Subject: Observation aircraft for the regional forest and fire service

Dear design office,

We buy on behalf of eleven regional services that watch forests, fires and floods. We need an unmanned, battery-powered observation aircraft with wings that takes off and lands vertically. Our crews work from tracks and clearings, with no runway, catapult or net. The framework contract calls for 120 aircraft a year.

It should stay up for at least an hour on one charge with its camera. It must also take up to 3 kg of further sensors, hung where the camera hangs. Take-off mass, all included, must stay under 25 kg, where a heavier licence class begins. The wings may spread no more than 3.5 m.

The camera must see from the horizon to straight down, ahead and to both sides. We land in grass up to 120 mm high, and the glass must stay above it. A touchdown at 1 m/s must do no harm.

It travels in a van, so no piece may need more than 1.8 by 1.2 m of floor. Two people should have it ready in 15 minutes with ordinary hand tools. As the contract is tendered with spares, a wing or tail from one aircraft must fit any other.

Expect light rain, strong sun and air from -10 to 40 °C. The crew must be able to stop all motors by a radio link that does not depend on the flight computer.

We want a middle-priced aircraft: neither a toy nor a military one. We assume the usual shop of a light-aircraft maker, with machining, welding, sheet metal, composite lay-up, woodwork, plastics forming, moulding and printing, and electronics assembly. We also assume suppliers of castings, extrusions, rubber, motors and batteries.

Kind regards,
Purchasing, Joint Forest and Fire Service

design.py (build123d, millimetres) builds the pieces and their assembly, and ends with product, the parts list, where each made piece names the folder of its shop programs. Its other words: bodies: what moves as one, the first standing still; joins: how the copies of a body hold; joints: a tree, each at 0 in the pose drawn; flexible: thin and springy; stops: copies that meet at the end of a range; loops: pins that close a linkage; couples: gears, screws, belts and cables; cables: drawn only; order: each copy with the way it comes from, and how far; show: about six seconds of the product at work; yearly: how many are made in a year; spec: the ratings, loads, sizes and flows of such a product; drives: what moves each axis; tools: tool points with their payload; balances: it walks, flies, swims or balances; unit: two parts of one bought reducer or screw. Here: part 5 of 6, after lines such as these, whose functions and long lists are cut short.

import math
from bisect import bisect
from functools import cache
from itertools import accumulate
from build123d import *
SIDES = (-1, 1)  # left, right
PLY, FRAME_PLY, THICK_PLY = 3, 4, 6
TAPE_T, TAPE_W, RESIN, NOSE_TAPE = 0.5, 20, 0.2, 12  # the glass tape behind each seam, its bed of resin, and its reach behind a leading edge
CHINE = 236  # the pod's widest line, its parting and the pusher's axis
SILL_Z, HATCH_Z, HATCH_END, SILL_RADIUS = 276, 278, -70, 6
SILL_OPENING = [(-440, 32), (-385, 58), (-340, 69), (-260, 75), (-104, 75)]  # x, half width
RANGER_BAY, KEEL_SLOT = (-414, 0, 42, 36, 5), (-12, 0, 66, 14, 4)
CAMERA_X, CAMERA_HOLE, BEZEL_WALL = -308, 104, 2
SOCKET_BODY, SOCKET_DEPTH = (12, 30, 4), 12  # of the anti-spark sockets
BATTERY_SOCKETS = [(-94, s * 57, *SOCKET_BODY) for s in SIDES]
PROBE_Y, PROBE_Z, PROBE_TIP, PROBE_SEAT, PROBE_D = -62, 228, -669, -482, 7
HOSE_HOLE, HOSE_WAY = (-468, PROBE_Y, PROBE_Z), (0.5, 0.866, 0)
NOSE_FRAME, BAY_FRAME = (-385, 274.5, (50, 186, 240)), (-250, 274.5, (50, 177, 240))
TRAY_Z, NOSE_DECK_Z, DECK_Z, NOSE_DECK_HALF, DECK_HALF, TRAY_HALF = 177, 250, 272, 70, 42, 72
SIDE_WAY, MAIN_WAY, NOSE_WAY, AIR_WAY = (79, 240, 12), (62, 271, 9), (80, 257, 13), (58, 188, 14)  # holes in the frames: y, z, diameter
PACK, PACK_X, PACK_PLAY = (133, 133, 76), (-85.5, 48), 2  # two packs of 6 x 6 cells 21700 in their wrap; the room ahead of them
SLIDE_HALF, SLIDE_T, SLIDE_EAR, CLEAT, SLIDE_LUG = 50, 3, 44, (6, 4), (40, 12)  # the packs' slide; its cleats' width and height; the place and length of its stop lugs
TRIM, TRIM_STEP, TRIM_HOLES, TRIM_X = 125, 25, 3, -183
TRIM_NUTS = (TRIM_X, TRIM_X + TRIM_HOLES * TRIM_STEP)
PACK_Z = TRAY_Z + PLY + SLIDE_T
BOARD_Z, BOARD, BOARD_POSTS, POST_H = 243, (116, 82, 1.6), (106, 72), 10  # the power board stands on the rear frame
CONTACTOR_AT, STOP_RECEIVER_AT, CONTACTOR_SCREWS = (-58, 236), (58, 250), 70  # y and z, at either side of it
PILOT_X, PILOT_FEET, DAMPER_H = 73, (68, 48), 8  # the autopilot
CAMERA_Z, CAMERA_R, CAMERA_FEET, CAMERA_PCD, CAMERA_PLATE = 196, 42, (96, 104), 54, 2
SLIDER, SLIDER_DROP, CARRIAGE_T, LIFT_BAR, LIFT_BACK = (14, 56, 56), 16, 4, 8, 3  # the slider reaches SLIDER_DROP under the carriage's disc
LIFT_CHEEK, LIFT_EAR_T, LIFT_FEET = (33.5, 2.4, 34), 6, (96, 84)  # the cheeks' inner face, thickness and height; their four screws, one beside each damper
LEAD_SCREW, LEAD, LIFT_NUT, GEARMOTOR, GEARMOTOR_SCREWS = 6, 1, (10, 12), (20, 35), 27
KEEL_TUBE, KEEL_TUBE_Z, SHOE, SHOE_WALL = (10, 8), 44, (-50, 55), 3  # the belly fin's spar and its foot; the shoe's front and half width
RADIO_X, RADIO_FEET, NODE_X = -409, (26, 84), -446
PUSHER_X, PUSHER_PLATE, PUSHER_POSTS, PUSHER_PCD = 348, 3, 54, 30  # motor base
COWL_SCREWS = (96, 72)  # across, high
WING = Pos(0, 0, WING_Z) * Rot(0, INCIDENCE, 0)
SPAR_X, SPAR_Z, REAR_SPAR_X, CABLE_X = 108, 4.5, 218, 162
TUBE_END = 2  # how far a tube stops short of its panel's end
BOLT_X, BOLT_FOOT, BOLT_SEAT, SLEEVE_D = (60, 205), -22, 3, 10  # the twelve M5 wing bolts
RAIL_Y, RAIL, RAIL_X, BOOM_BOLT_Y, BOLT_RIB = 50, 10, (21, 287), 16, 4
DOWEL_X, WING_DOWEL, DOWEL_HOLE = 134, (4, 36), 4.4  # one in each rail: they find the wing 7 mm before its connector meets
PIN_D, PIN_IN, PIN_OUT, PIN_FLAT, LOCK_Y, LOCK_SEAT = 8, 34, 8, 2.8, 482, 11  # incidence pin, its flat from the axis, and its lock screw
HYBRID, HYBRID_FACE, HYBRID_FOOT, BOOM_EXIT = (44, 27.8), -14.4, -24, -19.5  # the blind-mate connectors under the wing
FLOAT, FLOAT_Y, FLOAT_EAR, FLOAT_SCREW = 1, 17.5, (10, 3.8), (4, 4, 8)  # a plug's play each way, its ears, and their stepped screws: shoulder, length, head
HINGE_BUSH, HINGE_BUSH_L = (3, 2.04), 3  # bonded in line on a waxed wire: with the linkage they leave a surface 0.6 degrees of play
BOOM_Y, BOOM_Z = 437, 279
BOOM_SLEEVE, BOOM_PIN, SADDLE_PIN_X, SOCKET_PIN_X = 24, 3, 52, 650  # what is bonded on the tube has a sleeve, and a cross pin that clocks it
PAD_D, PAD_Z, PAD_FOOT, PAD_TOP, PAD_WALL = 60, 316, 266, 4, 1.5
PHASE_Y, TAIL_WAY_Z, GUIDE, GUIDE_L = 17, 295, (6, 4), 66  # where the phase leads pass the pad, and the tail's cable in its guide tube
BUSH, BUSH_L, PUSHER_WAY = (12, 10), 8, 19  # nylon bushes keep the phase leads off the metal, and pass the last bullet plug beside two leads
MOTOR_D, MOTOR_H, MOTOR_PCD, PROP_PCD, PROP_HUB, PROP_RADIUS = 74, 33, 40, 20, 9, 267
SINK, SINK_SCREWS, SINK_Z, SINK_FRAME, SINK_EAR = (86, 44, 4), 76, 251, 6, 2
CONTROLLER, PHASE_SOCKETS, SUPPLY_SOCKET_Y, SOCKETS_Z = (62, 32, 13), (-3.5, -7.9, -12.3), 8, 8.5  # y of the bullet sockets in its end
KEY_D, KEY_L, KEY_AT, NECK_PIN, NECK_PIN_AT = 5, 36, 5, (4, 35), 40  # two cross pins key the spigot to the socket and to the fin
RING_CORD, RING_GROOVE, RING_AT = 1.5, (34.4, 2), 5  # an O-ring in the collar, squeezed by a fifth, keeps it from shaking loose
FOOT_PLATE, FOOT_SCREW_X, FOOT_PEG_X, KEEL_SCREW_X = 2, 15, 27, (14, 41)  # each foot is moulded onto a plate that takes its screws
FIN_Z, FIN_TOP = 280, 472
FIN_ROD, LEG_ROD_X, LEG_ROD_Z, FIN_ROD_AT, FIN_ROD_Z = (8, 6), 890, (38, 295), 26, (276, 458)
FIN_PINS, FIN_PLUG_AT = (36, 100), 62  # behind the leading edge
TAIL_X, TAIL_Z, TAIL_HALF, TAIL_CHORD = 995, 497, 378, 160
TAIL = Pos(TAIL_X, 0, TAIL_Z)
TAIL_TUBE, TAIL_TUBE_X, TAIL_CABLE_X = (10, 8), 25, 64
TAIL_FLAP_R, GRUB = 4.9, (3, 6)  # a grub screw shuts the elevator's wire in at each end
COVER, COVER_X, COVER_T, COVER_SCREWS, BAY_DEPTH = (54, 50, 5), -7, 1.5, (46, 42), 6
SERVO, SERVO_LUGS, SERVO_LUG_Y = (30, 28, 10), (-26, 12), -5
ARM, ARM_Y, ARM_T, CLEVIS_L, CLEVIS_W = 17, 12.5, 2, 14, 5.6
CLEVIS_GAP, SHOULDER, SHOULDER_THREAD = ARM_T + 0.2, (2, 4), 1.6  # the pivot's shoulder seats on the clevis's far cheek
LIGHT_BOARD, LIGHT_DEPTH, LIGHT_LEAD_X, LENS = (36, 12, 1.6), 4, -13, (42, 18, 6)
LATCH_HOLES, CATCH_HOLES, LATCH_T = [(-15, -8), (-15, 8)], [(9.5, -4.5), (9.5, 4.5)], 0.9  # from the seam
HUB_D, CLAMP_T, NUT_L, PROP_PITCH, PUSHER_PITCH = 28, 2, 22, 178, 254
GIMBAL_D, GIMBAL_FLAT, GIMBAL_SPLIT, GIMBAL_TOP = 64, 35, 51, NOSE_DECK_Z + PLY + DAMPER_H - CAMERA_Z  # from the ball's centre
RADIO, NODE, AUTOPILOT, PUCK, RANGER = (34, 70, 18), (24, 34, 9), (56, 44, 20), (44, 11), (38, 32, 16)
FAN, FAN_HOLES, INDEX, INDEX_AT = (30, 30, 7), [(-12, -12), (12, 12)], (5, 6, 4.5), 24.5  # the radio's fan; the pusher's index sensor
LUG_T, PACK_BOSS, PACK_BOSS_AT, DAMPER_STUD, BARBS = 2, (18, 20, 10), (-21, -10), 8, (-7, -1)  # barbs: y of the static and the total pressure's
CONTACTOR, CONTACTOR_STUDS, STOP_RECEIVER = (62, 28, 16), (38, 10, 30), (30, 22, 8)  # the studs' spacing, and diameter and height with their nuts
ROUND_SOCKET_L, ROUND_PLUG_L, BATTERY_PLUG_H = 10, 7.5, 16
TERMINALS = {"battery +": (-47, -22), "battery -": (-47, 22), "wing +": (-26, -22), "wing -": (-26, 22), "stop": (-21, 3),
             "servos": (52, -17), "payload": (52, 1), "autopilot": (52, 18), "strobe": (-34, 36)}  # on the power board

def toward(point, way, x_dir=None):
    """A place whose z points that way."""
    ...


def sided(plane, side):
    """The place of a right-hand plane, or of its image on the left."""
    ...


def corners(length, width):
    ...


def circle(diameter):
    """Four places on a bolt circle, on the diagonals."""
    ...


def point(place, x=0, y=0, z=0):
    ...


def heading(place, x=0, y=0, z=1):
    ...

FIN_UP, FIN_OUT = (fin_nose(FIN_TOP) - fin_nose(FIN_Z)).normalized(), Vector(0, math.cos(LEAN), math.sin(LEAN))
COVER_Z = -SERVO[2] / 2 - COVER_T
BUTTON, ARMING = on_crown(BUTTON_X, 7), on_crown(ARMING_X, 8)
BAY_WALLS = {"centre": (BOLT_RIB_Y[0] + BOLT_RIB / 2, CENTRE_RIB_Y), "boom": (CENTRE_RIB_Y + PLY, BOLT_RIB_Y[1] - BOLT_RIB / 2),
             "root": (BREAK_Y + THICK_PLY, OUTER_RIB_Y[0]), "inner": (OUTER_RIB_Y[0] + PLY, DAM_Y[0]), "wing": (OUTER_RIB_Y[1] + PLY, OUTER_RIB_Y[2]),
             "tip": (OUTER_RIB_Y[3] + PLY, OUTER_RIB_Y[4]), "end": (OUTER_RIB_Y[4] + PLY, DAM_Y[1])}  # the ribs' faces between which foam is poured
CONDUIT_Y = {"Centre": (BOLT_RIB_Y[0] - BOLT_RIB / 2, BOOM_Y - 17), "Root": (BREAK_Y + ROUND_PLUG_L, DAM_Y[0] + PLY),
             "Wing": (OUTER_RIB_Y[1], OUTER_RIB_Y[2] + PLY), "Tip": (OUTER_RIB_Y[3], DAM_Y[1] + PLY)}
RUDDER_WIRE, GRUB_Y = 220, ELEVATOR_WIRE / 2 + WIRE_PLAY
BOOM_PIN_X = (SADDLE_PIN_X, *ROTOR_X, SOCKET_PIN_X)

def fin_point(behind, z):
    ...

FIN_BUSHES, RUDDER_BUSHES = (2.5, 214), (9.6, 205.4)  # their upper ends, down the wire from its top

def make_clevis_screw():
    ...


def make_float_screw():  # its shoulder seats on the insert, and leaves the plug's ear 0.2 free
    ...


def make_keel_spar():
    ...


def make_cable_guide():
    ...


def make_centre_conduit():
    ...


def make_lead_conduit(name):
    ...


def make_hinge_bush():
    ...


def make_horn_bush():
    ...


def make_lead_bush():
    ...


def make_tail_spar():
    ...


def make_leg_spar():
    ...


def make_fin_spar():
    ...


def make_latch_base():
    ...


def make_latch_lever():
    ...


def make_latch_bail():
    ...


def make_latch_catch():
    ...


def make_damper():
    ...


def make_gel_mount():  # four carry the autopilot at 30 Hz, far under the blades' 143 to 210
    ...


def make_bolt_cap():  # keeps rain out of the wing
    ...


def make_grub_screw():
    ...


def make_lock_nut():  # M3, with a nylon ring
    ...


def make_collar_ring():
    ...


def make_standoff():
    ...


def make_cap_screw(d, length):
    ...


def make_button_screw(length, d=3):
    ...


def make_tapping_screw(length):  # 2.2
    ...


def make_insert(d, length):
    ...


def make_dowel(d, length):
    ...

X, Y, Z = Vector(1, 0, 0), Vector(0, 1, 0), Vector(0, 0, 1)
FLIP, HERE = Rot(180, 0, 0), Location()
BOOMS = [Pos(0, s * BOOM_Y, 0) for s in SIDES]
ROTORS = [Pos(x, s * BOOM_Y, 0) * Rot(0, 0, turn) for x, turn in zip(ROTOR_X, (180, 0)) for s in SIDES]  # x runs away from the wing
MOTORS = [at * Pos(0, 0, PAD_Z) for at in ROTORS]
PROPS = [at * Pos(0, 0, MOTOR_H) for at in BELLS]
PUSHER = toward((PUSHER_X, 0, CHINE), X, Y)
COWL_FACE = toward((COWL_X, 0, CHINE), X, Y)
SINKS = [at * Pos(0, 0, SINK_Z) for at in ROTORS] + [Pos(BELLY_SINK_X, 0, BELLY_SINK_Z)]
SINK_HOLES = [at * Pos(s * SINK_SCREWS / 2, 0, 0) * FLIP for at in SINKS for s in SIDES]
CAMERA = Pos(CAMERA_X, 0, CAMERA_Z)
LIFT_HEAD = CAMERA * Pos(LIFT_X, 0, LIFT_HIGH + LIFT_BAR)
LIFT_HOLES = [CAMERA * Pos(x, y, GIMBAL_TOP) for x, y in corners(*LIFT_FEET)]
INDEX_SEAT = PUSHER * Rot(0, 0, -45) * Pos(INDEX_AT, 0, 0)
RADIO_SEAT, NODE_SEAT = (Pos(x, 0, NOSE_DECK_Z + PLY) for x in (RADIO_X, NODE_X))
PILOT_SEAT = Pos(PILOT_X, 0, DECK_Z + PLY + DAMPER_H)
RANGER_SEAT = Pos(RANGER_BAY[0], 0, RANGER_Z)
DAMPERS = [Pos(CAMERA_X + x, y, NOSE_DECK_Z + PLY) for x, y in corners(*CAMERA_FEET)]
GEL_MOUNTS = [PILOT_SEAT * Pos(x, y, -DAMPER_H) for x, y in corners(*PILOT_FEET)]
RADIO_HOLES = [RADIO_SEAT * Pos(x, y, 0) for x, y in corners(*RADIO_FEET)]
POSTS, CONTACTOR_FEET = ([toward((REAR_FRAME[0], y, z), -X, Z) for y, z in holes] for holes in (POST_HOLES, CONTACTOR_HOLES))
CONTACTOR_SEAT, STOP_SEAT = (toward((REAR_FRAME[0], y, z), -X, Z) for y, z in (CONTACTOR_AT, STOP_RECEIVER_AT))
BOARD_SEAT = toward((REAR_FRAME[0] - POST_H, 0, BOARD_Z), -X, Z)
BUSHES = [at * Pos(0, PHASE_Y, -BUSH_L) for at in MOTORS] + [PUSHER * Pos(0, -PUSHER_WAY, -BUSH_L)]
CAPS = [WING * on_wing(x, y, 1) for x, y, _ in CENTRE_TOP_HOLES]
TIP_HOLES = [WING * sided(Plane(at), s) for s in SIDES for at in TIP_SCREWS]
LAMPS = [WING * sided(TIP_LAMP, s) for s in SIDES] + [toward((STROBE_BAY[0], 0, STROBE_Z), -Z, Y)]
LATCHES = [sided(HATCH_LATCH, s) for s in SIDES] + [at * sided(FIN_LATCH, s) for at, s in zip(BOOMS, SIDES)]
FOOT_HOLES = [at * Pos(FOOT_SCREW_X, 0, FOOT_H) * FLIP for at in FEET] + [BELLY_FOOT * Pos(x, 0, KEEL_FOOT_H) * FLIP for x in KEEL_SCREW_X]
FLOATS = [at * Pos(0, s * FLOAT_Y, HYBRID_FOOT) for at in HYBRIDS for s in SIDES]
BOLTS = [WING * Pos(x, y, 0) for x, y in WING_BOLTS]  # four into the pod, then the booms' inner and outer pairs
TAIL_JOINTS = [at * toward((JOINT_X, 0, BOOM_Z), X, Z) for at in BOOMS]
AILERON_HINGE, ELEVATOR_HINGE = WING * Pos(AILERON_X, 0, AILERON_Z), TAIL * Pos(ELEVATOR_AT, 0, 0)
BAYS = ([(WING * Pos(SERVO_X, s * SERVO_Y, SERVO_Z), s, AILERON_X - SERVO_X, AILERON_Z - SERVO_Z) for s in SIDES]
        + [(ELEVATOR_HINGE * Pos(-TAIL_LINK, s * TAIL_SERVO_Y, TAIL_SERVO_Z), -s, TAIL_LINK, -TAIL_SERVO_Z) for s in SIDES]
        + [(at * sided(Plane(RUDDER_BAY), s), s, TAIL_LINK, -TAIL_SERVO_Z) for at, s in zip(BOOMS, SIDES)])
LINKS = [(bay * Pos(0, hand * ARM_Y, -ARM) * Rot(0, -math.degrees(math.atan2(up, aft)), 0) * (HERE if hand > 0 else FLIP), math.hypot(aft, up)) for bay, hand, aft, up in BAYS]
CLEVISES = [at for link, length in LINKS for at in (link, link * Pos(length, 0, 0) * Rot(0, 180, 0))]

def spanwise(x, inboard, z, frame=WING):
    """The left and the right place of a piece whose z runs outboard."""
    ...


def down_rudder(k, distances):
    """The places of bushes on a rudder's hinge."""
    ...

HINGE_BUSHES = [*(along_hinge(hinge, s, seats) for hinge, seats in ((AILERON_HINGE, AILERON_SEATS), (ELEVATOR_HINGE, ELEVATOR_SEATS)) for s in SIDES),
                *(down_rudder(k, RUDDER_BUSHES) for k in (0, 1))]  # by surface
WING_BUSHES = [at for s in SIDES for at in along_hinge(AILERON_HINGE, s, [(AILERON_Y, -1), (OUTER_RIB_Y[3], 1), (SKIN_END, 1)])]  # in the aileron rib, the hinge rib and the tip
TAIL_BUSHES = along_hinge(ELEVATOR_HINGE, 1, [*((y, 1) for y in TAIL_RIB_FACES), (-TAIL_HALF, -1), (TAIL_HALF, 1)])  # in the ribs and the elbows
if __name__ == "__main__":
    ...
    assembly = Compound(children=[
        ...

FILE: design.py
        Pos(KEEL_SLOT[0], 0, KEEL_TUBE_Z) * make_keel_spar(),  # Keel spar-1
        *[place * toward((-GUIDE_L / 2, 0, TAIL_WAY_Z), X) * make_cable_guide() for place in ROTORS[2:]],  # Cable guide

        *[place * make_lead_bush() for place in BUSHES],  # Lead bush
        *[place * make_centre_conduit() for place in spanwise(CABLE_X, CONDUIT_Y["Centre"][0], SPAR_Z)],  # Centre conduit
        *[place * make_lead_conduit("Root") for place in spanwise(CABLE_X, CONDUIT_Y["Root"][0], SPAR_Z)],  # Root conduit
        *[place * make_lead_conduit("Wing") for place in spanwise(CABLE_X, CONDUIT_Y["Wing"][0], SPAR_Z)],  # Wing conduit
        *[place * make_lead_conduit("Tip") for place in spanwise(CABLE_X, CONDUIT_Y["Tip"][0], SPAR_Z)],  # Tip conduit
        *[place * make_hinge_bush() for places in HINGE_BUSHES for place in places],  # Hinge bush
        *[place * make_hinge_bush() for place in WING_BUSHES],  # Wing bush
        *[place * make_hinge_bush() for place in TAIL_BUSHES],  # Tail bush
        *[place * make_hinge_bush() for k in (0, 1) for place in down_rudder(k, FIN_BUSHES)],  # Fin bush
        *[link * toward((length, -ARM_T / 2, 0), Y) * make_horn_bush() for link, length in LINKS],  # Horn bush
        TAIL * toward((TAIL_TUBE_X, TUBE_END - TAIL_HALF, 0), Y) * make_tail_spar(),  # Tail spar-1
        *[place * Pos(LEG_ROD_X, 0, LEG_ROD_Z[0]) * make_leg_spar() for place in BOOMS],  # Leg spar
        *[at * sided(Plane(fin_point(FIN_ROD_AT, FIN_ROD_Z[0]), z_dir=FIN_UP), s) * make_fin_spar() for at, s in zip(BOOMS, SIDES)],  # Fin spar
        *[place * make_latch_base() for place in LATCHES],  # Latch base
        *[place * make_latch_lever() for place in LATCHES],  # Latch lever
        *[place * make_latch_bail() for place in LATCHES],  # Latch bail
        *[place * make_latch_catch() for place in LATCHES],  # Latch catch
        *[place * make_damper() for place in DAMPERS],  # Damper
        *[place * Pos(0, 0, DAMPER_H) * FLIP * make_gel_mount() for place in GEL_MOUNTS],  # Gel mount
        *[place * make_bolt_cap() for place in CAPS],  # Bolt cap
        *[place * make_standoff() for place in POSTS],  # Standoff
        *[place * Pos(0, 0, -PLY) * FLIP * make_lock_nut() for place in DAMPERS + RADIO_HOLES],  # Lock nut
        *[place * Pos(0, 0, DAMPER_H + LUG_T) * make_button_screw(5) for place in DAMPERS],  # Damper screw
        *[place * Pos(0, 0, -PLY) * FLIP * make_button_screw(6) for place in GEL_MOUNTS],  # Mount screw
        *[place * Pos(0, 0, DAMPER_H + LUG_T) * make_lock_nut() for place in GEL_MOUNTS],  # Mount nut
        *[place * Pos(0, 0, LUG_T) * make_button_screw(10) for place in RADIO_HOLES],  # Radio screw
        *[CAMERA * Pos(x, y, GIMBAL_TOP + CARRIAGE_T) * make_button_screw(8) for x, y in circle(CAMERA_PCD)],  # Gimbal screw
        *[place * Pos(0, 0, CAMERA_PLATE + LIFT_EAR_T) * make_button_screw(14) for place in LIFT_HOLES],  # Lift frame screw
        *[place * FLIP * make_lock_nut() for place in LIFT_HOLES],  # Lift frame nut
        *[LIFT_HEAD * Pos(0, s * GEARMOTOR_SCREWS / 2, LUG_T) * make_tapping_screw(6.5) for s in SIDES],  # Gearmotor screw
        *[RADIO_SEAT * Pos(x, y, RADIO[2] + FAN[2]) * make_button_screw(12) for x, y in FAN_HOLES],  # Fan screw
        *[Pos(x, 0, TRAY_Z) * make_insert(5, 8) for x in TRIM_NUTS],  # Trim insert
        Pos(TRIM_X, 0, PACK_Z + 1) * make_button_screw(16, 5),  # Tray screw-1
        *[place * Pos(0, 0, -FRAME_PLY) * FLIP * make_button_screw(8) for place in POSTS],  # Standoff screw
        *[place * Pos(0, 0, LUG_T) * make_button_screw(12) for place in CONTACTOR_FEET],  # Contactor screw
        *[place * Pos(0, 0, -FRAME_PLY) * FLIP * make_lock_nut() for place in CONTACTOR_FEET],  # Contactor nut
        *[place * Pos(0, 0, POST_H + BOARD[2]) * make_button_screw(6) for place in POSTS],  # Board screw
        *[WING * Pos(CABLE_X, s * RAIL_Y, BOLT_FOOT + 3) * make_button_screw(10) for s in SIDES],  # Bridge screw
        *[place * make_insert(3, 6) for place in FLOATS],  # Float insert
        *[place * Pos(0, 0, FLOAT_SCREW[1]) * make_float_screw() for place in FLOATS],  # Float screw
        *[WING * Pos(DOWEL_X, s * RAIL_Y, BOLT_FOOT - RAIL) * make_dowel(*WING_DOWEL) for s in SIDES],  # Wing dowel
        *[place * make_insert(3, 6) for place in SINK_HOLES],  # Sink insert
        *[place * Pos(0, 0, SINK_EAR) * make_button_screw(8) for place in SINK_HOLES],  # Sink screw
        *[place * Pos(x, y, -PAD_TOP) * FLIP * make_cap_screw(4, 8) for place in MOTORS for x, y in circle(MOTOR_PCD)],  # Lift motor screw
        *[place * Pos(s * PROP_PCD / 2, 0, PROP_HUB + CLAMP_T) * make_cap_screw(3, 16) for place in PROPS for s in SIDES],  # Propeller screw
        *[PUSHER * Pos(x, y, -PUSHER_PLATE) * FLIP * make_cap_screw(4, 8) for x, y in circle(PUSHER_PCD)],  # Pusher motor screw
        *[PUSHER * Pos(x, y, -PUSHER_PLATE) * make_insert(4, 8) for x, y in corners(PUSHER_POSTS, PUSHER_POSTS)],  # Plate insert
        *[PUSHER * Pos(x, y, 0) * make_cap_screw(4, 10) for x, y in corners(PUSHER_POSTS, PUSHER_POSTS)],  # Plate screw
        *[COWL_FACE * Pos(x, y, 0) * make_insert(3, 6) for x, y in corners(*COWL_SCREWS)],  # Cowl insert
        *[COWL_FACE * Pos(x, y, 3) * make_cap_screw(3, 8) for x, y in corners(*COWL_SCREWS)],  # Cowl screw
        *[place * make_insert(3, 6) for place in FOOT_HOLES],  # Foot insert
        *[place * Pos(0, 0, FOOT_PLATE) * make_cap_screw(3, 8) for place in FOOT_HOLES],  # Foot screw
        *[place * Pos(0, 0, BOLT_FOOT) * make_insert(5, 8) for place in BOLTS[4:]],  # Saddle insert
        *[place * Pos(0, 0, BOLT_SEAT) * make_cap_screw(5, 35) for place in BOLTS],  # Wing bolt
        *[WING * Pos(BOLT_X[1], s * LOCK_Y, LOCK_SEAT) * make_cap_screw(4, 12) for s in SIDES],  # Lock screw
        *[place * toward((SHOULDER[1] - CLEVIS_GAP / 2) * Y, Y) * make_clevis_screw() for place in CLEVISES],  # Clevis screw
        *[bay * Pos(x, hand * SERVO_LUG_Y, 0.75) * make_tapping_screw(6.5) for bay, hand, *_ in BAYS for x in SERVO_LUGS],  # Servo screw
        *[bay * Pos(COVER_X + x, y, COVER_Z) * FLIP * make_tapping_screw(6.5) for bay, *_ in BAYS for x, y in corners(*COVER_SCREWS)],  # Cover screw
        *[place * Pos(x, y, LATCH_T) * make_tapping_screw(6) for place in LATCHES for x, y in LATCH_HOLES],  # Latch screw
        *[place * Pos(x, y, LATCH_T) * make_tapping_screw(6) for place in LATCHES for x, y in CATCH_HOLES],  # Catch screw
        *[place * make_tapping_screw(6.5) for place in TIP_HOLES],  # Tip screw
        *[ELEVATOR_HINGE * toward(s * (GRUB_Y + GRUB[1]) * Y, s * Y) * make_grub_screw() for s in SIDES],  # Grub screw
        *[place * Pos(0, 0, RING_AT) * make_collar_ring() for place in TAIL_JOINTS],  # Collar ring
        *[place * toward((-KEY_L / 2, 0, -KEY_AT), X) * make_dowel(KEY_D, KEY_L) for place in TAIL_JOINTS],  # Key pin
        *[place * toward((-NECK_PIN[1] / 2, 0, NECK_PIN_AT), X) * make_dowel(*NECK_PIN) for place in TAIL_JOINTS],  # Neck pin
        *[place * Pos(x, 0, BOOM_Z - BOOM_SLEEVE / 2) * make_dowel(BOOM_PIN, BOOM_SLEEVE) for place in BOOMS for x in BOOM_PIN_X],  # Boom pin
        *[at * sided(Plane(fin_point(behind, FIN_TOP) - 10 * Z), s) * make_dowel(4, 16) for at, s in zip(BOOMS, SIDES) for behind in FIN_PINS],  # Tailplane dowel
    ])


# ---------------------------------------------------------------- product
GREY, DARK, BLACK, TAPED = "#5c626c paint", "#26282b plastic", "#1c1d1f plastic", "#d9dcc8 plastic"
HANDS = ("Left", "Right")
SURFACES = [f"{hand} {surface}" for surface in ("aileron", "elevator", "rudder") for hand in ("left", "right")]
ROTOR_NAMES = [f"{end} {hand} rotor" for end in ("front", "rear") for hand in ("left", "right")]
LIFT_PROPELLERS = ["Clockwise propeller-1", "Anticlockwise propeller-1", "Anticlockwise propeller-2", "Clockwise propeller-2"]
FLAPS = [[f"{hand} inner aileron-1", f"{hand} outer aileron-1"] for hand in HANDS] + [[f"{hand} {flap}-1"] for flap in ("elevator", "rudder") for hand in HANDS]
COVERS = [f"{HANDS[hand > 0]} servo cover-{k // 2 + 1}" for k, (_, hand, *_) in enumerate(BAYS)]
FLAP_BUSHES = [[f"Hinge bush-{last - n}" for n in range(len(places))][::-1] for places, last in zip(HINGE_BUSHES, accumulate(map(len, HINGE_BUSHES)))]
PUSHRODS = ["Aileron pushrod-1", "Aileron pushrod-2", *(f"Tail pushrod-{n}" for n in range(1, 5))]
THROWS = (20, 20, 25, 25, 25, 25)
LIFT_MOTOR = "brushless outrunner motor 6617, 170 KV, 12S, 2 kW, 1.87 N m, peak 2.7 N m, shaft 8"
PUSHER_MOTOR = "brushless outrunner motor 4428, 220 KV, 12S, 1.5 kW, 1.1 N m, shaft M8, with an index magnet and two drive pins"
SERVO_NAME = "thin digital wing servo 30 x 28 x 10, steel gears 300:1, magnetic encoder, 7.4 V, 1.2 N m"
GIMBAL_NAME = "day and thermal camera gimbal with a pan and a tilt servo motor, brushless, encoders and slip ring, 12 V 15 W"
LIFT_NAME = "servo gearmotor 20 mm, 20:1, with driver and encoder, 12 V 5 W, with its lead screw Tr6 x 1 and nut"
LATCH_NAME = "toggle latch 36 x 14, sprung wire bail, stainless, 200 N"
TAPE, FOAM = f"glass fibre tape {TAPE_W}, laid wet in epoxy", "two-part polyurethane resin for rigid foam, 30 kg/m3, poured"


def xyz(v):
    return [round(c, 4) for c in Vector(v)]


def made(material, finish, names, **more):
    return {name: {"folder": name.lower().replace(" ", "_"), "material": material, "finish": finish, **more} for name in names.split(", ")}


def bought(name, material, finish, grams, *threads):
    return {"bought": name, "material": material, "finish": finish, "grams": grams, **({"threads": list(threads)} if threads else {})}


def thread(male, d, pitch, start, end):
    return {"male": male, "d": d, "pitch": pitch, "from": xyz(start), "to": xyz(end)}


def tapped(d, pitch, places, start, end):
    return [thread(False, d, pitch, (x, y, start), (x, y, end)) for x, y in places]


def carbon_tube(size, length):
    return bought(f"carbon fibre tube {size[0]} x {size[1]}, {length} long", "carbon fibre", "#1a1a1c plastic", round(math.pi / 4 * (size[0] ** 2 - size[1] ** 2) * length * 0.00155))


def copies(name, *numbers):
    return [f"{name}-{n}" for n in numbers]


def nth(name, k, count=1):
    """The k-th set (from 0) of so many copies."""
    return copies(name, *range(k * count + 1, (k + 1) * count + 1))


def join(how, first, *others):
    return [[first, other, how] for other in others]


def put(names, way=None, travel=40):
    return {"put": [names] if isinstance(names, str) else names, **({} if way is None else {"from": xyz(way), "travel": travel})}


def in_place(how, *names):
    return {"put": list(names), "in_place": how}


def group(name, way, travel, *steps):
    """What is built aside, and its way into place."""
    return [{"group": name, "steps": list(steps)}, put("@" + name, way, travel)]


def cable(d, finish, *route, starts_on="airframe"):
    """A cable along straight runs, bent to 3.6 diameters at each corner; its first run and corner move with the body that it starts on."""
    route = [Vector(p) for p in route]
    ways = [(b - a).normalized() for a, b in zip(route, route[1:])]
    through = [(route[0], ways[0])]
    for corner, before, after in zip(route[1:], ways, ways[1:]):
        back = 3.6 * d * math.tan(math.radians(before.get_angle(after)) / 2)
        through += [(corner - before * back, before), (corner + after * back, after)]
    through += [(route[-1], ways[-1])]
    return {"d": d, "finish": finish, "through": [[starts_on if k < 3 else "airframe", xyz(p), xyz(way)] for k, (p, way) in enumerate(through)]}


UP, AFT = heading(WING), heading(WING, 1, 0, 0)  # of the wing
POD_FRAMES = ["Nose frame-1", "Bay frame-1", "Front frame-1", "Stop frame-1", "Rear frame-1"]
CENTRE_RIBS = ["Socket rib", "Pod bolt rib", "Centre rib", "Inner bolt rib", "Outer bolt rib"]
OUTER_RIBS = ["Inner rib", "Inner dam", "Antenna rib", "Servo rib", "Hinge rib", "Tip rib", "End dam"]
CONDUIT_RIBS = {"Centre": CENTRE_RIBS[1:4], "Root": OUTER_RIBS[:2], "Wing": OUTER_RIBS[2:4], "Tip": OUTER_RIBS[4:]}
CENTRE_CORES, OUTER_CORES = ([[f"{hand} {bay} core-1" for bay in bays] for hand in HANDS] for bays in (list(BAY_WALLS)[:2], list(BAY_WALLS)[2:]))
TAIL_RIBS = nth("Tail rib", 0, 5)
CENTRE_SKINS, TAIL_SKINS = ["Centre bottom skin-1", "Centre top skin-1"], ["Tail bottom skin-1", "Tail top skin-1"]
LENSES = ["Red lens-1", "Green lens-1", "Clear lens-1"]


def side_joins(k):
    hand, n = HANDS[k], k + 1
    skins, spar = [f"{hand} bottom skin-1", f"{hand} top skin-1"], f"Outer rear spar-{n}"
    saddle, fin_, elbow, tip = (f"{hand} {piece}-1" for piece in ("saddle", "fin", "elbow", "tip"))
    arms = [f"{end} arm {half}-{n}" for end in ("Front", "Rear") for half in ("top", "bottom")]
    pairs = [("Pod back-1", f"Latch pad-{n}", f"Battery socket-{n}"), ("Hatch-1", f"Catch pad-{n}"), (f"Wing rail-{n}", *POD_FRAMES[2:], *copies("Rail hanger", n, n + 2)),
             ("Front frame-1", f"Rail hanger-{n}"), ("Stop frame-1", f"Rail hanger-{n + 2}"),
             *((f"{rib}-{n}", "Centre rear spar-1", *CENTRE_SKINS) for rib in (*CENTRE_RIBS, "End rib")), ("Centre spar-1", *(f"{rib}-{n}" for rib in CENTRE_RIBS[:2])),
             *((core, *CENTRE_SKINS) for core in CENTRE_CORES[k]), *((f"{name} conduit-{n}", *(f"{rib}-{n}" for rib in ribs)) for name, ribs in CONDUIT_RIBS.items()),
             *((f"{rib}-{n}", *nth("Bolt sleeve", 2 * j + k, 2)) for j, rib in enumerate(("Pod bolt rib", "Inner bolt rib", "Outer bolt rib"))),
             (f"End rib-{n}", f"Pin block-{n}", f"Round socket-{n}"), (f"Wing socket-{n}", f"Inner bolt rib-{n}", f"Outer bolt rib-{n}"), ("Wing socket-3", f"Socket rib-{n}"),
             *((f"{rib}-{n}", spar, *skins) for rib in ("Root rib", *OUTER_RIBS)), (f"Aileron rib-{n}", spar, skins[1]), tuple(skins),
             *((piece, *skins) for piece in (f"{hand} nose tape-1", *OUTER_CORES[k])),
             (f"Wing joiner-{n}", f"Root rib-{n}", f"Spar reducer-{n}"), (f"Tip spar-{n}", f"Spar reducer-{n}"),
             *zip((f"Aileron rib-{n}", f"Hinge rib-{n}", tip), nth("Wing bush", k, 3)), (elbow, f"Tail bush-{n + 5}"), (fin_, *nth("Fin bush", k, 2)),
             (FLAPS[k][1], FLAP_BUSHES[k][2]), (FLAPS[k][0], *FLAP_BUSHES[k][:2], f"Horn bush-{n}"), *((*FLAPS[j], *FLAP_BUSHES[j], f"Horn bush-{j + 1}") for j in (k + 2, k + 4)),
             (f"Root rib-{n}", f"Incidence pin-{n}", f"Round plug-{n}"), (f"Antenna block-{n}", f"Antenna rib-{n}", f"Antenna socket-{n}"), (skins[0], f"Antenna plate-{n}"),
             (f"Servo frame-{n}", f"Servo rib-{n}", f"Hinge rib-{n}"), tuple(FLAPS[k]), (tip, f"Tip socket-{n}", f"Light board-{n}", LENSES[k]),
             (f"Boom tube-{n}", saddle, *copies("Motor pad", n, n + 2), *copies("Pad core", n, n + 2), f"Tail socket-{n}", *nth("Boom pin", k, 4)),
             (saddle, *arms), tuple(arms[:2]), tuple(arms[2:]), (f"{hand} pod tape-1", "Pod belly-1", "Pod back-1"),
             *((f"{side} {end} tape-{n}", *halves) for side in HANDS for end, halves in (("front", arms[:2]), ("rear", arms[2:]))),
             (arms[0], f"Motor pad-{n}"), (f"Motor pad-{n + 2}", arms[2], f"Cable guide-{n}"), (arms[1], f"Sink frame-{n}"), (arms[3], f"Sink frame-{n + 2}"),
             (f"Tail socket-{n}", *arms[2:], f"Round socket-{n + 2}"), (f"Tail spigot-{n}", fin_, f"Round plug-{n + 2}"),
             (fin_, f"Leg spar-{n}", f"Leg-{n}", f"Fin spar-{n}", f"Fin socket-{n}"), (f"Leg-{n}", f"Leg spar-{n}"),
             (elbow, *TAIL_SKINS, f"Fin plug-{n}", *nth("Tailplane dowel", k, 2)), (f"Servo frame-{n + 2}", *copies("Tail rib", n + 1, n + 3)),
             *((f"Motor pad-{m}", f"Pad core-{m}", f"Lead bush-{m}") for m in (n, n + 2))]
    return [*(j for pair in pairs for j in join("glue", *pair)), *join("press", f"Tail spigot-{n}", f"Key pin-{n}", f"Neck pin-{n}"),
            *join("press", f"Battery socket-{n}", f"Battery plug-{n}"), *join("press", saddle, *nth("Saddle insert", k, 2), *nth("Saddle insert", k + 2, 2), *nth("Float insert", k, 2)),
            *join("press", f"Leg-{n}", f"Foot insert-{n}"), *join("overmould", f"Foot-{n}", f"Foot plate-{n}"), *join("press", f"Wing rail-{n}", f"Wing dowel-{n}"),
            *join("press", f"Tip socket-{n}", f"Tip plug-{n}")]


def sink_frame_steps(k):
    return group(f"sink frame {k + 1}", -Z, 30, put(f"Sink frame-{k + 1}"), put(nth("Sink insert", k, 2), -Z, 10))


def controller_steps(k):
    return [*group(f"controller {k + 1}", -Z, 30, put(f"Heat sink-{k + 1}"), put(f"Motor controller-{k + 1}", Z, 20)), put(nth("Sink screw", k, 2), -Z, 15)]


def foot_steps(foot, plate, *holes):
    return [put(copies("Foot insert", *holes), -Z, 10), *group(foot.lower(), -Z, 20, put(plate), put(foot, -Z, 45)), put(copies("Foot screw", *holes), -Z, 45)]


def float_steps(k, plug):
    return [put(nth("Float insert", k, 2), UP, 30), put(plug, UP, 40), put(nth("Float screw", k, 2), UP, 40)]


def bush_steps(k):
    """A surface's bushes: each goes in at an end or from a lug's notch, and the horn's from the side."""
    ahead = heading(BAYS[k][0], -1, 0, 0)
    ways = [heading(at, z=-1) for at in HINGE_BUSHES[k]] if k < 4 else [heading(HINGE_BUSHES[k][0], z=s) for s in SIDES]
    ends = [put(FLAP_BUSHES[k][j], ways[j], 10) for j in (0, -1)]
    notches = [{"put": [name], "path": [xyz(way * (HINGE_BUSH_L + 0.5)), xyz(ahead * 20)]} for name, way in zip(FLAP_BUSHES[k][1:-1], ways[1:-1])]
    return [*ends, *notches, put(f"Horn bush-{k + 1}", heading(LINKS[k][0], 0, 1, 0), 10)]


def lamp_steps(k):
    return [put(f"Light board-{k + 1}", heading(LAMPS[k]), 20), put(LENSES[k], heading(LAMPS[k]), 20)]


def catch_steps(k):
    return [put(f"Latch catch-{k + 1}", heading(LATCHES[k]), 15), put(nth("Catch screw", k, 2), heading(LATCHES[k]), 15)]


def latch_steps(k):
    out = heading(LATCHES[k])
    return [{"put": [f"Latch {part}-{k + 1}" for part in ("base", "lever", "bail")], "path": [xyz(heading(LATCHES[k], 1, 0, 0) * 1.2), xyz(out * 20)]},
            put(nth("Latch screw", k, 2), out, 15)]


def servo_steps(k):
    n, up, link = k + 1, heading(BAYS[k][0]), LINKS[k][0]
    aft, aside = heading(link, 1, 0, 0), heading(link, 0, 1, 0)
    servo = group(f"servo {n}", up, 40, put([f"Servo case-{n}", f"Servo output-{n}"]), put(f"Clevis-{2 * n - 1}", aft, 20), put(f"Clevis screw-{2 * n - 1}", aside, 12))
    return [*group(f"servo cover {n}", -up, 40, put(COVERS[k]), *servo, put(nth("Servo screw", k, 2), up, 15), put(PUSHRODS[k], aft, 30),
                   put(nth("Pushrod nut", k, 2), aft, 60), put(f"Clevis-{2 * n}", aft, 20)), put(nth("Cover screw", k, 4), -up, 15), put(f"Clevis screw-{2 * n}", aside, 12)]


def motor_parts(kind, k):
    return [*(f"{kind} motor {part}-{k + 1}" for part in ("base", "stator", "winding", "bell")), *nth(f"{kind} motor bearing", k, 2)]


def boom_steps(k):
    n, rotors = k + 1, (k, k + 2)
    saddle = group(f"saddle {n}", -X, 900, put(f"{HANDS[k]} saddle-1"), put([*nth("Saddle insert", k, 2), *nth("Saddle insert", k + 2, 2)], UP, 30), *float_steps(k, f"Boom plug-{n}"))
    pads = [step for r, way in zip(rotors, SIDES) for step in group(f"pad {r + 1}", way * X, 110, put(f"Motor pad-{r + 1}"), put(f"Pad core-{r + 1}", -Z, 40))]
    socket = group(f"tail socket {n}", X, 60, put(f"Tail socket-{n}"), put(f"Round socket-{n + 2}", -X, 70))
    return group(f"boom {n}", -UP, 120, put(f"Boom tube-{n}"), *saddle, *pads, *socket, put(nth("Boom pin", k, 4), Z, 70), put(f"Cable guide-{n}", -X, 80),
                 put([f"Front arm bottom-{n}", f"Rear arm bottom-{n}"], -Z, 50), in_place("threaded", *(f"{side} {end} tape-{n}" for side in HANDS for end in ("front", "rear"))),
                 put([f"Front arm top-{n}", f"Rear arm top-{n}"], Z, 60),
                 *(step for r in rotors for step in (*sink_frame_steps(r), put(f"Lead bush-{r + 1}", Z, 15), put(motor_parts("Lift", r), Z, 20),
                                                     put(nth("Lift motor screw", r, 4), -Z, 90), *controller_steps(r))))


def tail_steps(k):
    n, hand = k + 1, HANDS[k]
    hinge = Vector(FIN_UP.X, SIDES[k] * FIN_UP.Y, FIN_UP.Z)
    spigot = group(f"spigot {n}", -X, 60, put(f"Tail spigot-{n}"), put(f"Round plug-{n + 2}", X, 130), put(f"Key pin-{n}", Z, 40),
                   *group(f"collar {n}", X, 70, put(f"Tail collar-{n}"), put(f"Collar ring-{n}", X, 10)), put(f"Neck pin-{n}", Z, 40))
    return group(f"tail {n}", X, 100, put(f"{hand} fin-1"), put(f"Fin spar-{n}", hinge, 260), put(f"Leg spar-{n}", -Z, 60), put(f"Leg-{n}", -Z, 240),
                 *foot_steps(f"Foot-{n}", f"Foot plate-{n}", n), *spigot, put(f"Fin socket-{n}", Z, 20), put(nth("Fin bush", k, 2), hinge, 20),
                 *group(f"rudder {n}", X, 80, put(f"{hand} rudder-1"), *bush_steps(k + 4)), put(f"Rudder wire-{n}", hinge, 240), *servo_steps(k + 4))


def elbow_steps(k):
    n = k + 1
    return group(f"elbow {n}", SIDES[k] * Y, 40, put(f"{HANDS[k]} elbow-1"), put([*nth("Tailplane dowel", k, 2), f"Fin plug-{n}"], -Z, 20),
                 put(f"Tail bush-{n + 5}", -SIDES[k] * Y, 20), *catch_steps(k + 2))


def outer_wing_steps(k):
    n, hand, out, bushes = k + 1, HANDS[k], SIDES[k] * Y, nth("Wing bush", k, 3)
    root = group(f"root rib {n}", -out, 220, put(f"Root rib-{n}"), put(f"Round plug-{n}", out, 20), put(f"Incidence pin-{n}", -out, 20))
    aileron_ = group(f"aileron {n}", AFT, 80, put(FLAPS[k][0]), put(FLAPS[k][1], out, 20), *bush_steps(k))
    tip = group(f"tip {n}", out, 30, put(f"{hand} tip-1"), put([bushes[2], f"Tip socket-{n}", *["Satellite receiver-1"] * k], -out, 60), *lamp_steps(k), put(f"Tip plug-{n}", -out, 20))
    return group(f"outer wing {n}", out, 230, put(f"Wing joiner-{n}"), *root, put(f"Inner rib-{n}", out, 190), put(f"Inner dam-{n}", out, 70), put(f"Root conduit-{n}", out, 360),
                 put(f"Antenna rib-{n}", out, 20), put(f"Spar reducer-{n}", out, 90), put(f"Tip spar-{n}", out, 90), put(f"Servo rib-{n}", out, 240), put(f"Wing conduit-{n}", out, 480),
                 put(f"Hinge rib-{n}", out, 180), put(f"Tip rib-{n}", out, 20), put(f"Tip conduit-{n}", out, 180), put(f"End dam-{n}", out, 20),
                 put([f"Servo frame-{n}", f"Antenna block-{n}"], -UP, 40), put(f"Antenna socket-{n}", UP, 50), put(f"Outer rear spar-{n}", AFT, 30), put(f"Aileron rib-{n}", AFT, 20),
                 put(bushes[:2], out, 10), put(f"{hand} bottom skin-1", -UP, 40), in_place("threaded", f"{hand} nose tape-1"), put(f"{hand} top skin-1", UP, 40),
                 in_place("poured", *OUTER_CORES[k]), *aileron_, put(f"Aileron wire-{n}", out, 630), *tip,
                 *(put(f"Tip screw-{j + 1}", heading(TIP_HOLES[j]), 15) for j in (2 * k, 2 * k + 1)), *servo_steps(k), put(f"Antenna plate-{n}", -UP, 20), put(f"Antenna-{n}", -UP, 20))


POD_STEPS = [
    put("Pod belly-1"), put(["Camera bezel-1", "Keel shoe-1"], Z, 90),
    *group("pod frames", Z, 180, put("Battery tray-1"), *group("trim bar", -Z, 15, put("Trim bar-1"), put(nth("Trim insert", 0, 2), Z, 15)), put("Pack slide-1", Z, 15),
           put("Tray screw-1", Z, 25), put("Bay frame-1", -X, 20), put("Front frame-1", X, 270),
           *group("autopilot deck", X, 30, put("Autopilot deck-1"), put(nth("Gel mount", 0, 4), Z, 15), put([*nth("Mount screw", 0, 4), *nth("Pack pad", 0, 2)], -Z, 15)),
           put("Stop frame-1", X, 180),
           *group("rear frame", X, 50, put("Rear frame-1"), put([*nth("Standoff", 0, 4), "Drive contactor-1", "Stop receiver-1"], -X, 15), put(nth("Standoff screw", 0, 4), X, 15),
                  put(nth("Contactor screw", 0, 2), -X, 20), put(nth("Contactor nut", 0, 2), X, 15)),
           put(nth("Rail hanger", 0, 2), -X, 10), put(nth("Rail hanger", 1, 2), X, 10), put(nth("Wing rail", 0, 2), AFT, 280), put(nth("Wing dowel", 0, 2), UP, 20),
           *group("nose deck", Z, 50, put("Nose deck-1"), put(nth("Damper", 0, 4), Z, 15), put(nth("Lock nut", 0, 4), -Z, 15), put(["Radio-1", "Airspeed sensor-1"], Z, 20),
                  put(nth("Radio screw", 0, 4), Z, 30), put(nth("Lock nut", 1, 4), -Z, 15), put("Radio fan-1", Z, 15), put(nth("Fan screw", 0, 2), Z, 20)),
           put("Nose frame-1", -Z, 50)), in_place("threaded", "Left pod tape-1", "Right pod tape-1"),
    *group("firewall", Z, 170, put("Firewall-1"), put([*nth("Plate insert", 0, 4), *nth("Cowl insert", 0, 4)], X, 40)),
    *group("pod back", Z, 100, put("Pod back-1"), put("Hook plate-1", -Z, 60)),
    *group("belly fin", -Z, 30, put("Belly fin-1"), put("Keel spar-1", Z, 150)), *foot_steps("Belly foot-1", "Belly foot plate-1", 3, 4), put("Strobe holder-1", -Z, 30), *lamp_steps(2),
    *group("rangefinder", -Z, 40, put("Rangefinder bezel-1"), put("Rangefinder-1", Z, 30)), *sink_frame_steps(4),
    put("Probe socket-1", -Y, 30), put("Airspeed probe-1", -X, 60), *(put(f"Latch pad-{k + 1}", heading(LATCHES[k]), 20) for k in (0, 1)),
    put([*nth("Battery socket", 0, 2), "Hatch gasket-1", "Wing seal-1"], Z, 70), put("Battery socket-3", heading(ARMING), 30), put("Safety button-1", heading(BUTTON), 30),
    {"put": ["Power board-1"], "path": [[-40, 0, 0], [0, 0, 150]]}, put(nth("Board screw", 0, 4), -X, 15), put("Autopilot-1", Z, 60), put(nth("Mount nut", 0, 4), Z, 60),
    *group("plug bridge", UP, 70, put("Plug bridge-1"), put(nth("Pack pad", 1, 2), -Z, 15), *float_steps(2, "Wing plug-1")), put(nth("Bridge screw", 0, 2), UP, 40),
    *group("camera", Z, 170, put("Lift frame-1"),
           *group("carriage", X, 130, put("Camera carriage-1"), put(nth("Guide bush", 0, 2), -Z, 15), put(nth("Guide bush", 1, 2), Z, 15), put("Lead nut-1", -X, 20)),
           put(nth("Guide rod", 0, 2), Z, 140), put(["Lift gearmotor-1", "Lead screw-1"], Z, 140), put(nth("Gearmotor screw", 0, 2), Z, 40),
           put("Camera plate-1", -Z, 100), put(nth("Lift frame screw", 0, 4), Z, 50), put(nth("Lift frame nut", 0, 4), -Z, 15),
           put(["Gimbal base-1", "Gimbal yoke-1", "Camera ball-1", "Camera window-1"], -Z, 20), put(nth("Gimbal screw", 0, 4), Z, 50)),
    put(nth("Damper screw", 0, 4), Z, 40),
    *group("pusher", X, 30, put("Pusher plate-1"), put(["Lead bush-5", "Index sensor-1"], X, 15), put(motor_parts("Pusher", 0), X, 20), put(nth("Pusher motor screw", 0, 4), -X, 20)),
    put(nth("Plate screw", 0, 4), X, 100), *controller_steps(4), put("Cowl-1", X, 130), put(nth("Cowl screw", 0, 4), X, 120)]
CENTRE_WING_STEPS = group(
    "centre wing", UP, 60, put("Centre spar-1"), put("Socket rib-1", -Y, 500), put("Wing socket-3", Y, 20), put("Socket rib-2", Y, 500),
    *(put(f"{piece}-{k + 1}", SIDES[k] * Y, 500) for piece in (*CENTRE_RIBS[1:4], "Centre conduit", "Wing socket", CENTRE_RIBS[4]) for k in (0, 1)),
    *(step for n, s in zip((1, 2), SIDES) for step in group(f"end rib {n}", s * Y, 20, put(f"End rib-{n}"), put(f"Round socket-{n}", -s * Y, 20))),
    put([*nth("Bolt sleeve", 0, 12), *nth("Pin block", 0, 2)], UP, 60), put("Centre rear spar-1", AFT, 70),
    put(CENTRE_SKINS[0], -UP, 40), in_place("threaded", "Centre nose tape-1"), put(CENTRE_SKINS[1], UP, 40), in_place("poured", *CENTRE_CORES[0], *CENTRE_CORES[1]))

TAILPLANE_STEPS = group(
    "tailplane", Z, 40, put("Tail spar-1"), put(TAIL_RIBS[0], Y, 400), *(put(rib_, SIDES[k % 2] * Y, 220) for k, rib_ in enumerate(TAIL_RIBS[1:])), put(nth("Tail bush", 0, 5), Y, 10),
    put(copies("Servo frame", 3, 4), -Z, 30), put("Tail rear spar-1", X, 30), put(TAIL_SKINS[0], -Z, 30), in_place("threaded", "Tail nose tape-1"), put(TAIL_SKINS[1], Z, 30),
    *elbow_steps(0), *elbow_steps(1), *(step for k in (2, 3) for step in group(SURFACES[k], X, 60, put(FLAPS[k]), *bush_steps(k))), put("Elevator wire-1", Y, 810),
    *(put(f"Grub screw-{k + 1}", SIDES[k] * Y, 30) for k in (0, 1)), *servo_steps(2), *servo_steps(3))
LOADING = [[0, 0, CLEAT[1] + 0.5], [(BAY_FRAME[0] + FRAME_PLY + SILL_OPENING[-1][0]) / 2 - PACK_X[0], 0, 0], [0, 0, 170]]  # over the cleat and out of the hatch
HATCH_STEPS = [
    {"group": "hatch", "steps": [put("Hatch-1"), put("Hatch bulkhead-1", -Z, 70), put("Hatch frame-1", -Z, 20), put("Hatch hook-1", -Z, 20),
                                 *(step for k in (0, 1) for step in (put(f"Catch pad-{k + 1}", heading(LATCHES[k]), 15), *catch_steps(k)))]},
    {"put": ["@hatch"], "path": [[-8, 0, 0], [0, 0, 90]]}]


RED, INK, COAX = "red rubber", "black rubber", "brown plastic"
TRIO = [(-2.2, -1.3), (2.2, -1.3), (0, 2.6)]  # three leads in one hole
PHASE_PITCH = 3.1  # the phase leads lie side by side
BOOM_LEADS = [(3.5, INK, -2.3, -1.3), (3.5, RED, 0.8, 0.5), (1.6, "white plastic", 3.1, 1.8)]  # diameter, colour, y and z in the bundle
BOOM_RUN = [(210, 0, 296.5), (170, 15, 291), (130, 15, 266), (95, 15, 285), (55, 14.5, 266), (22, SUPPLY_SOCKET_Y, 260.2), (0, SUPPLY_SOCKET_Y, 260.2)]  # from the controller: its slack lets that hang out
PILOT_Z, NOSE_Z = point(PILOT_SEAT).Z + 8, NOSE_DECK_Z + PLY + 4
LUG_X, LIGHT_X = point(BOARD_SEAT, z=BOARD[2] + 11).X, 247  # the planes in which the heavy and the light leads leave the power board


def terminal(name, x=None):
    """The top of a plug or terminal of the power board, or the point at x ahead of it."""
    top = point(BOARD_SEAT, *TERMINALS[name], BOARD[2] + 8)
    return top if x is None else Vector(x, top.Y, top.Z)


def into_plug(x, y, z):
    """The last two points of a cable that rises from z into the underside of the pod's wing plug."""
    end = point(WING, x, y, HYBRID_FOOT)
    return (end.X, y, z), end


def into_pilot(x, y):
    """The last two points of a cable that runs aft from x into the autopilot."""
    return (x, y, PILOT_Z), (PILOT_X - AUTOPILOT[0] / 2, y, PILOT_Z)


def side_lane(side, k, x):
    """The point at x of the k-th of three leads along the pod's side, clear of the packs' way."""
    return x, side * (SIDE_WAY[0] + TRIO[k][0]), SIDE_WAY[1] + TRIO[k][1]


def nose_lane(side, y, k):
    """The same lead where it passes the camera; y is its place just behind the nose frame."""
    dy, dz = TRIO[k]
    return [(NOSE_FRAME[0] + 12, side * y, NOSE_Z + 2 * dz + 1.5), *((x, side * (NOSE_WAY[0] + dy), NOSE_WAY[1] + dz) for x in (-340, -225)), side_lane(side, k, -175)]


def main_cables():
    """From the packs through the arming plug, the board and the contactor to the wing plug and the pusher's controller."""
    front, rear = (x + PACK_BOSS_AT[0] - PACK_BOSS[0] / 2 for x in PACK_X)
    (plug_x, left), (_, right) = (socket[:2] for socket in BATTERY_SOCKETS)
    over, level, supply = PACK_Z + PACK[2] + 5, MAIN_WAY[1], point(SINKS[4], -CONTROLLER[0] / 2, SUPPLY_SOCKET_Y, SOCKETS_Z)
    low, high = (point(CONTACTOR_SEAT, s * CONTACTOR_STUDS[0] / 2, CONTACTOR_STUDS[1] / 2) for s in SIDES)
    loop = lambda y, to: [(-150, y, 280), (-195, y, 280), (-195, y, 327), (plug_x, to, 314.5), (plug_x, to, SILL_Z + BATTERY_PLUG_H)]  # paid out as the packs slide aft
    leads = [cable(6, RED, terminal("wing +", LUG_X), (LUG_X, low.Y, low.Z)),
             cable(6, RED, (LUG_X, high.Y, high.Z), (LUG_X, -7, 270), *into_plug(171, -7, 270)),
             cable(6, INK, terminal("wing -", LUG_X), (LUG_X, 7, 270), *into_plug(171, 7, 270))]
    for s, colour, pole, socket, start in zip(SIDES, (RED, INK), "+-", (left, right), ((LIGHT_X, high.Y, high.Z), terminal("wing -", LUG_X) - 5 * Y)):
        battery, y, arming = terminal("battery " + pole, LUG_X), PACK_BOSS_AT[1] + 4.5 * s, point(ARMING, 0, 7 * s, -SOCKET_DEPTH)
        out, back, z = 2 * s - 23, supply.Y - 2 * s, TRAY_Z - 5
        leads += [cable(6, colour, (front, y, over), (front - 6.5, y, over), *loop(y, left + 5 * s)),
                  cable(6, colour, (rear, y, over), (-25, y, over), (-70, y + 20, over), (-110, y + 20, over), *loop(y + 20, right + 5 * s)),
                  cable(6, RED, (plug_x + 6, socket - 8 * s, level), (arming.X, socket - 8 * s, level), (arming.X, arming.Y, 295), arming),  # the series link
                  cable(6, colour, battery, (LUG_X, s * 72.5, battery.Z), (175, s * 72.5, level), (135, s * MAIN_WAY[0], level), (plug_x + 6, s * MAIN_WAY[0], level)),
                  cable(3.5, colour, start, (LIGHT_X, out, 217 - 12 * s), (LIGHT_X, out, z), (168 + 2 * s, out, z), (168 + 2 * s, back, z - 1), (supply.X, back, supply.Z))]
    return leads


def pusher_cables():
    """Its phases and its index rise behind the board in a loop, which lets the controller hang out of the belly."""
    end, up, down, top, way = point(SINKS[4], CONTROLLER[0] / 2, 0, SOCKETS_Z), 271, 293, 258, CHINE - PUSHER_WAY
    index = point(INDEX_SEAT, 0, -29, INDEX[2] / 2)
    return [*(cable(3, INK, end + y * Y, (up, y, end.Z), (up, row, top), (down, row, top), (down, row, way), (PUSHER_X, row, way))
              for y, row in zip(PHASE_SOCKETS, (PHASE_PITCH, 0, -PHASE_PITCH))),
            cable(1.6, INK, point(INDEX_SEAT, 0, -INDEX[1] / 2, INDEX[2] / 2), index, (300, index.Y, index.Z), (285, 14, index.Z), (285, 14, top), (up, 14, top),
                  (up, SUPPLY_SOCKET_Y, end.Z), end + SUPPLY_SOCKET_Y * Y)]


def pod_cables():
    pilot_end, radio_end, strobe = PILOT_X + AUTOPILOT[0] / 2, RADIO_X + RADIO[0] / 2, point(LAMPS[2], LIGHT_LEAD_X, 0, -LIGHT_DEPTH)
    hose, gimbal, motor = Vector(HOSE_HOLE) + 2 * X, point(CAMERA, z=GIMBAL_TOP), point(LIFT_HEAD, 0, GEARMOTOR[0] / 2, 20)
    fan, throttle = point(RADIO_SEAT, FAN[0] / 2, 0, RADIO[2] + FAN[2] / 2), point(SINKS[4], -CONTROLLER[0] / 2, SUPPLY_SOCKET_Y + 5, SOCKETS_Z + 1)
    from_radio = lambda side, x, y, k: [(x, side * RADIO[1] / 2, NOSE_Z + 4), (x, side * y, NOSE_Z + 4), *nose_lane(side, y, k)]
    stop = lambda k, x: (point(STOP_SEAT, 10 * k, 0, STOP_RECEIVER[2]), Vector(x, STOP_RECEIVER_AT[0], STOP_RECEIVER_AT[1] + 10 * k))
    leads = []
    for s, barb in zip(SIDES, BARBS):
        up = -1.35 * s * Z
        leads += [cable(3, COAX, *from_radio(s, RADIO_X, 63, 2), side_lane(s, 2, 130), (130, s * SIDE_WAY[0], 279.5), (130, s * 24, 279.5), *into_plug(147, s * 9.5, 279.5)),
                  cable(2.5, "clear", up + (PROBE_SEAT, PROBE_Y, PROBE_Z), hose + up, hose + up + Vector(HOSE_WAY) * 30, up + (NODE_X, barb, PROBE_Z), point(NODE_SEAT, 0, barb, -7))]
    return leads + [
        cable(2.5, INK, (pilot_end, 12, PILOT_Z), (124.5, 12, PILOT_Z), (124.5, 40, 283.5), (124.5, 71, 283.5), (124.5, 71, 184), (124.5, 58, 173), (124.5, 16, 173), (150, 16, 173),
              (165, 45, 173), (178, throttle.Y + 2, 172), throttle),
        cable(4, INK, (pilot_end, -4.5, PILOT_Z - 2), (120, -4.5, PILOT_Z - 2), (135, -4.5, 278), *into_plug(157, -4.5, 278)),
        cable(4, INK, terminal("autopilot"), terminal("autopilot", 236), (215, 0, 272.5), (142, 0, 272.5), (121, 2, PILOT_Z), (pilot_end, 2, PILOT_Z)),
        cable(4, INK, terminal("servos"), terminal("servos", 236), (205, 0, 277.3), *into_plug(179, 0, 277.3)),
        cable(2.5, INK, terminal("strobe"), terminal("strobe", LIGHT_X), (LIGHT_X, *AIR_WAY[:2]), (strobe.X, *AIR_WAY[:2]), (strobe.X, strobe.Y, AIR_WAY[1]), strobe),
        cable(3.5, INK, terminal("payload"), terminal("payload", 243), (245, SIDE_WAY[0] + TRIO[1][0], 262), side_lane(1, 1, 215), *from_radio(1, RADIO_X - 6, 67.5, 1)[::-1]),
        cable(2, INK, terminal("stop"), terminal("stop", LIGHT_X), *stop(-1, LIGHT_X)[::-1]),
        cable(2, INK, *stop(0, 243.5), (243.5, *CONTACTOR_AT), point(CONTACTOR_SEAT, z=CONTACTOR[2])),
        cable(2.5, INK, *stop(1, 254), (252, SIDE_WAY[0] + TRIO[0][0], 243), side_lane(1, 0, 225), side_lane(1, 0, 18), (-5, 73, SIDE_WAY[1]), (-5, 73, 283),
              point(BUTTON, 0, 2, -42), point(BUTTON, 0, 2, -13)),
        cable(3.5, INK, gimbal, (CAMERA_X, 0, 300), (-270, 5, 305), (-270, -25, 315), (radio_end + 13, -25, 315), (radio_end + 13, -25, NOSE_Z + 4), (radio_end, -25, NOSE_Z + 4),
              starts_on="camera carriage"),  # its loop unwinds as the camera sinks
        *(cable(2, colour, motor + dz * Z, (motor.X, y, motor.Z + dz), (radio_end + 9, y, motor.Z + dz), (radio_end + 9, y, NOSE_Z + 4), (radio_end, y, NOSE_Z + 4))
          for colour, y, dz in ((INK, 20, 0), (RED, 22.5, 2.5))),
        cable(1.6, INK, fan, (radio_end + 7, 0, fan.Z), (radio_end + 7, 0, NOSE_Z + 4), (radio_end, 0, NOSE_Z + 4)),
        cable(3, INK, *from_radio(-1, RADIO_X + 6, 59.5, 0), side_lane(-1, 0, -70), (-30, -73, SIDE_WAY[1]), (-30, -73, PILOT_Z), *into_pilot(0, -11)),
        cable(3, INK, (NODE_X, -NODE[1] / 2, NOSE_Z - 1), (NODE_X, -48, NOSE_Z - 1), (-410, -67.5, NOSE_Z - 1), *nose_lane(-1, 67.5, 1), side_lane(-1, 1, -50),
              (-10, -85, SIDE_WAY[1]), (-10, -82, PILOT_Z), *into_pilot(8, -17)),
        cable(2.5, INK, point(BUTTON, 0, -2, -13), point(BUTTON, 0, -2, -32), *into_pilot(5, 0)),
        cable(2.5, INK, point(RANGER_SEAT, 0, 7, RANGER[2]), point(RANGER_SEAT, 0, 7, 40), point(NODE_SEAT, 0, 7, -23), point(NODE_SEAT, 0, 7, 0))]


def phase_cables(rotor):
    """A lift motor's leads come down through the pad, and pass the controller to turn in a loop beyond it: they are plugged in while it hangs out."""
    leads, level = [], SINK_Z + SOCKETS_Z
    for k, socket in zip((-1, 0, 1), PHASE_SOCKETS):
        y, turn = PHASE_Y + k * PHASE_PITCH, 57 + k * PHASE_PITCH
        route = [(0, y, PAD_Z), (0, y, 290), (0, y + 4.2, level + 2), (turn, y + 4.3, level + 4.5), (turn, socket, level + 1), (CONTROLLER[0] / 2, socket, level)]
        leads += [cable(3, INK, *(point(rotor, *p) for p in route))]
    return leads
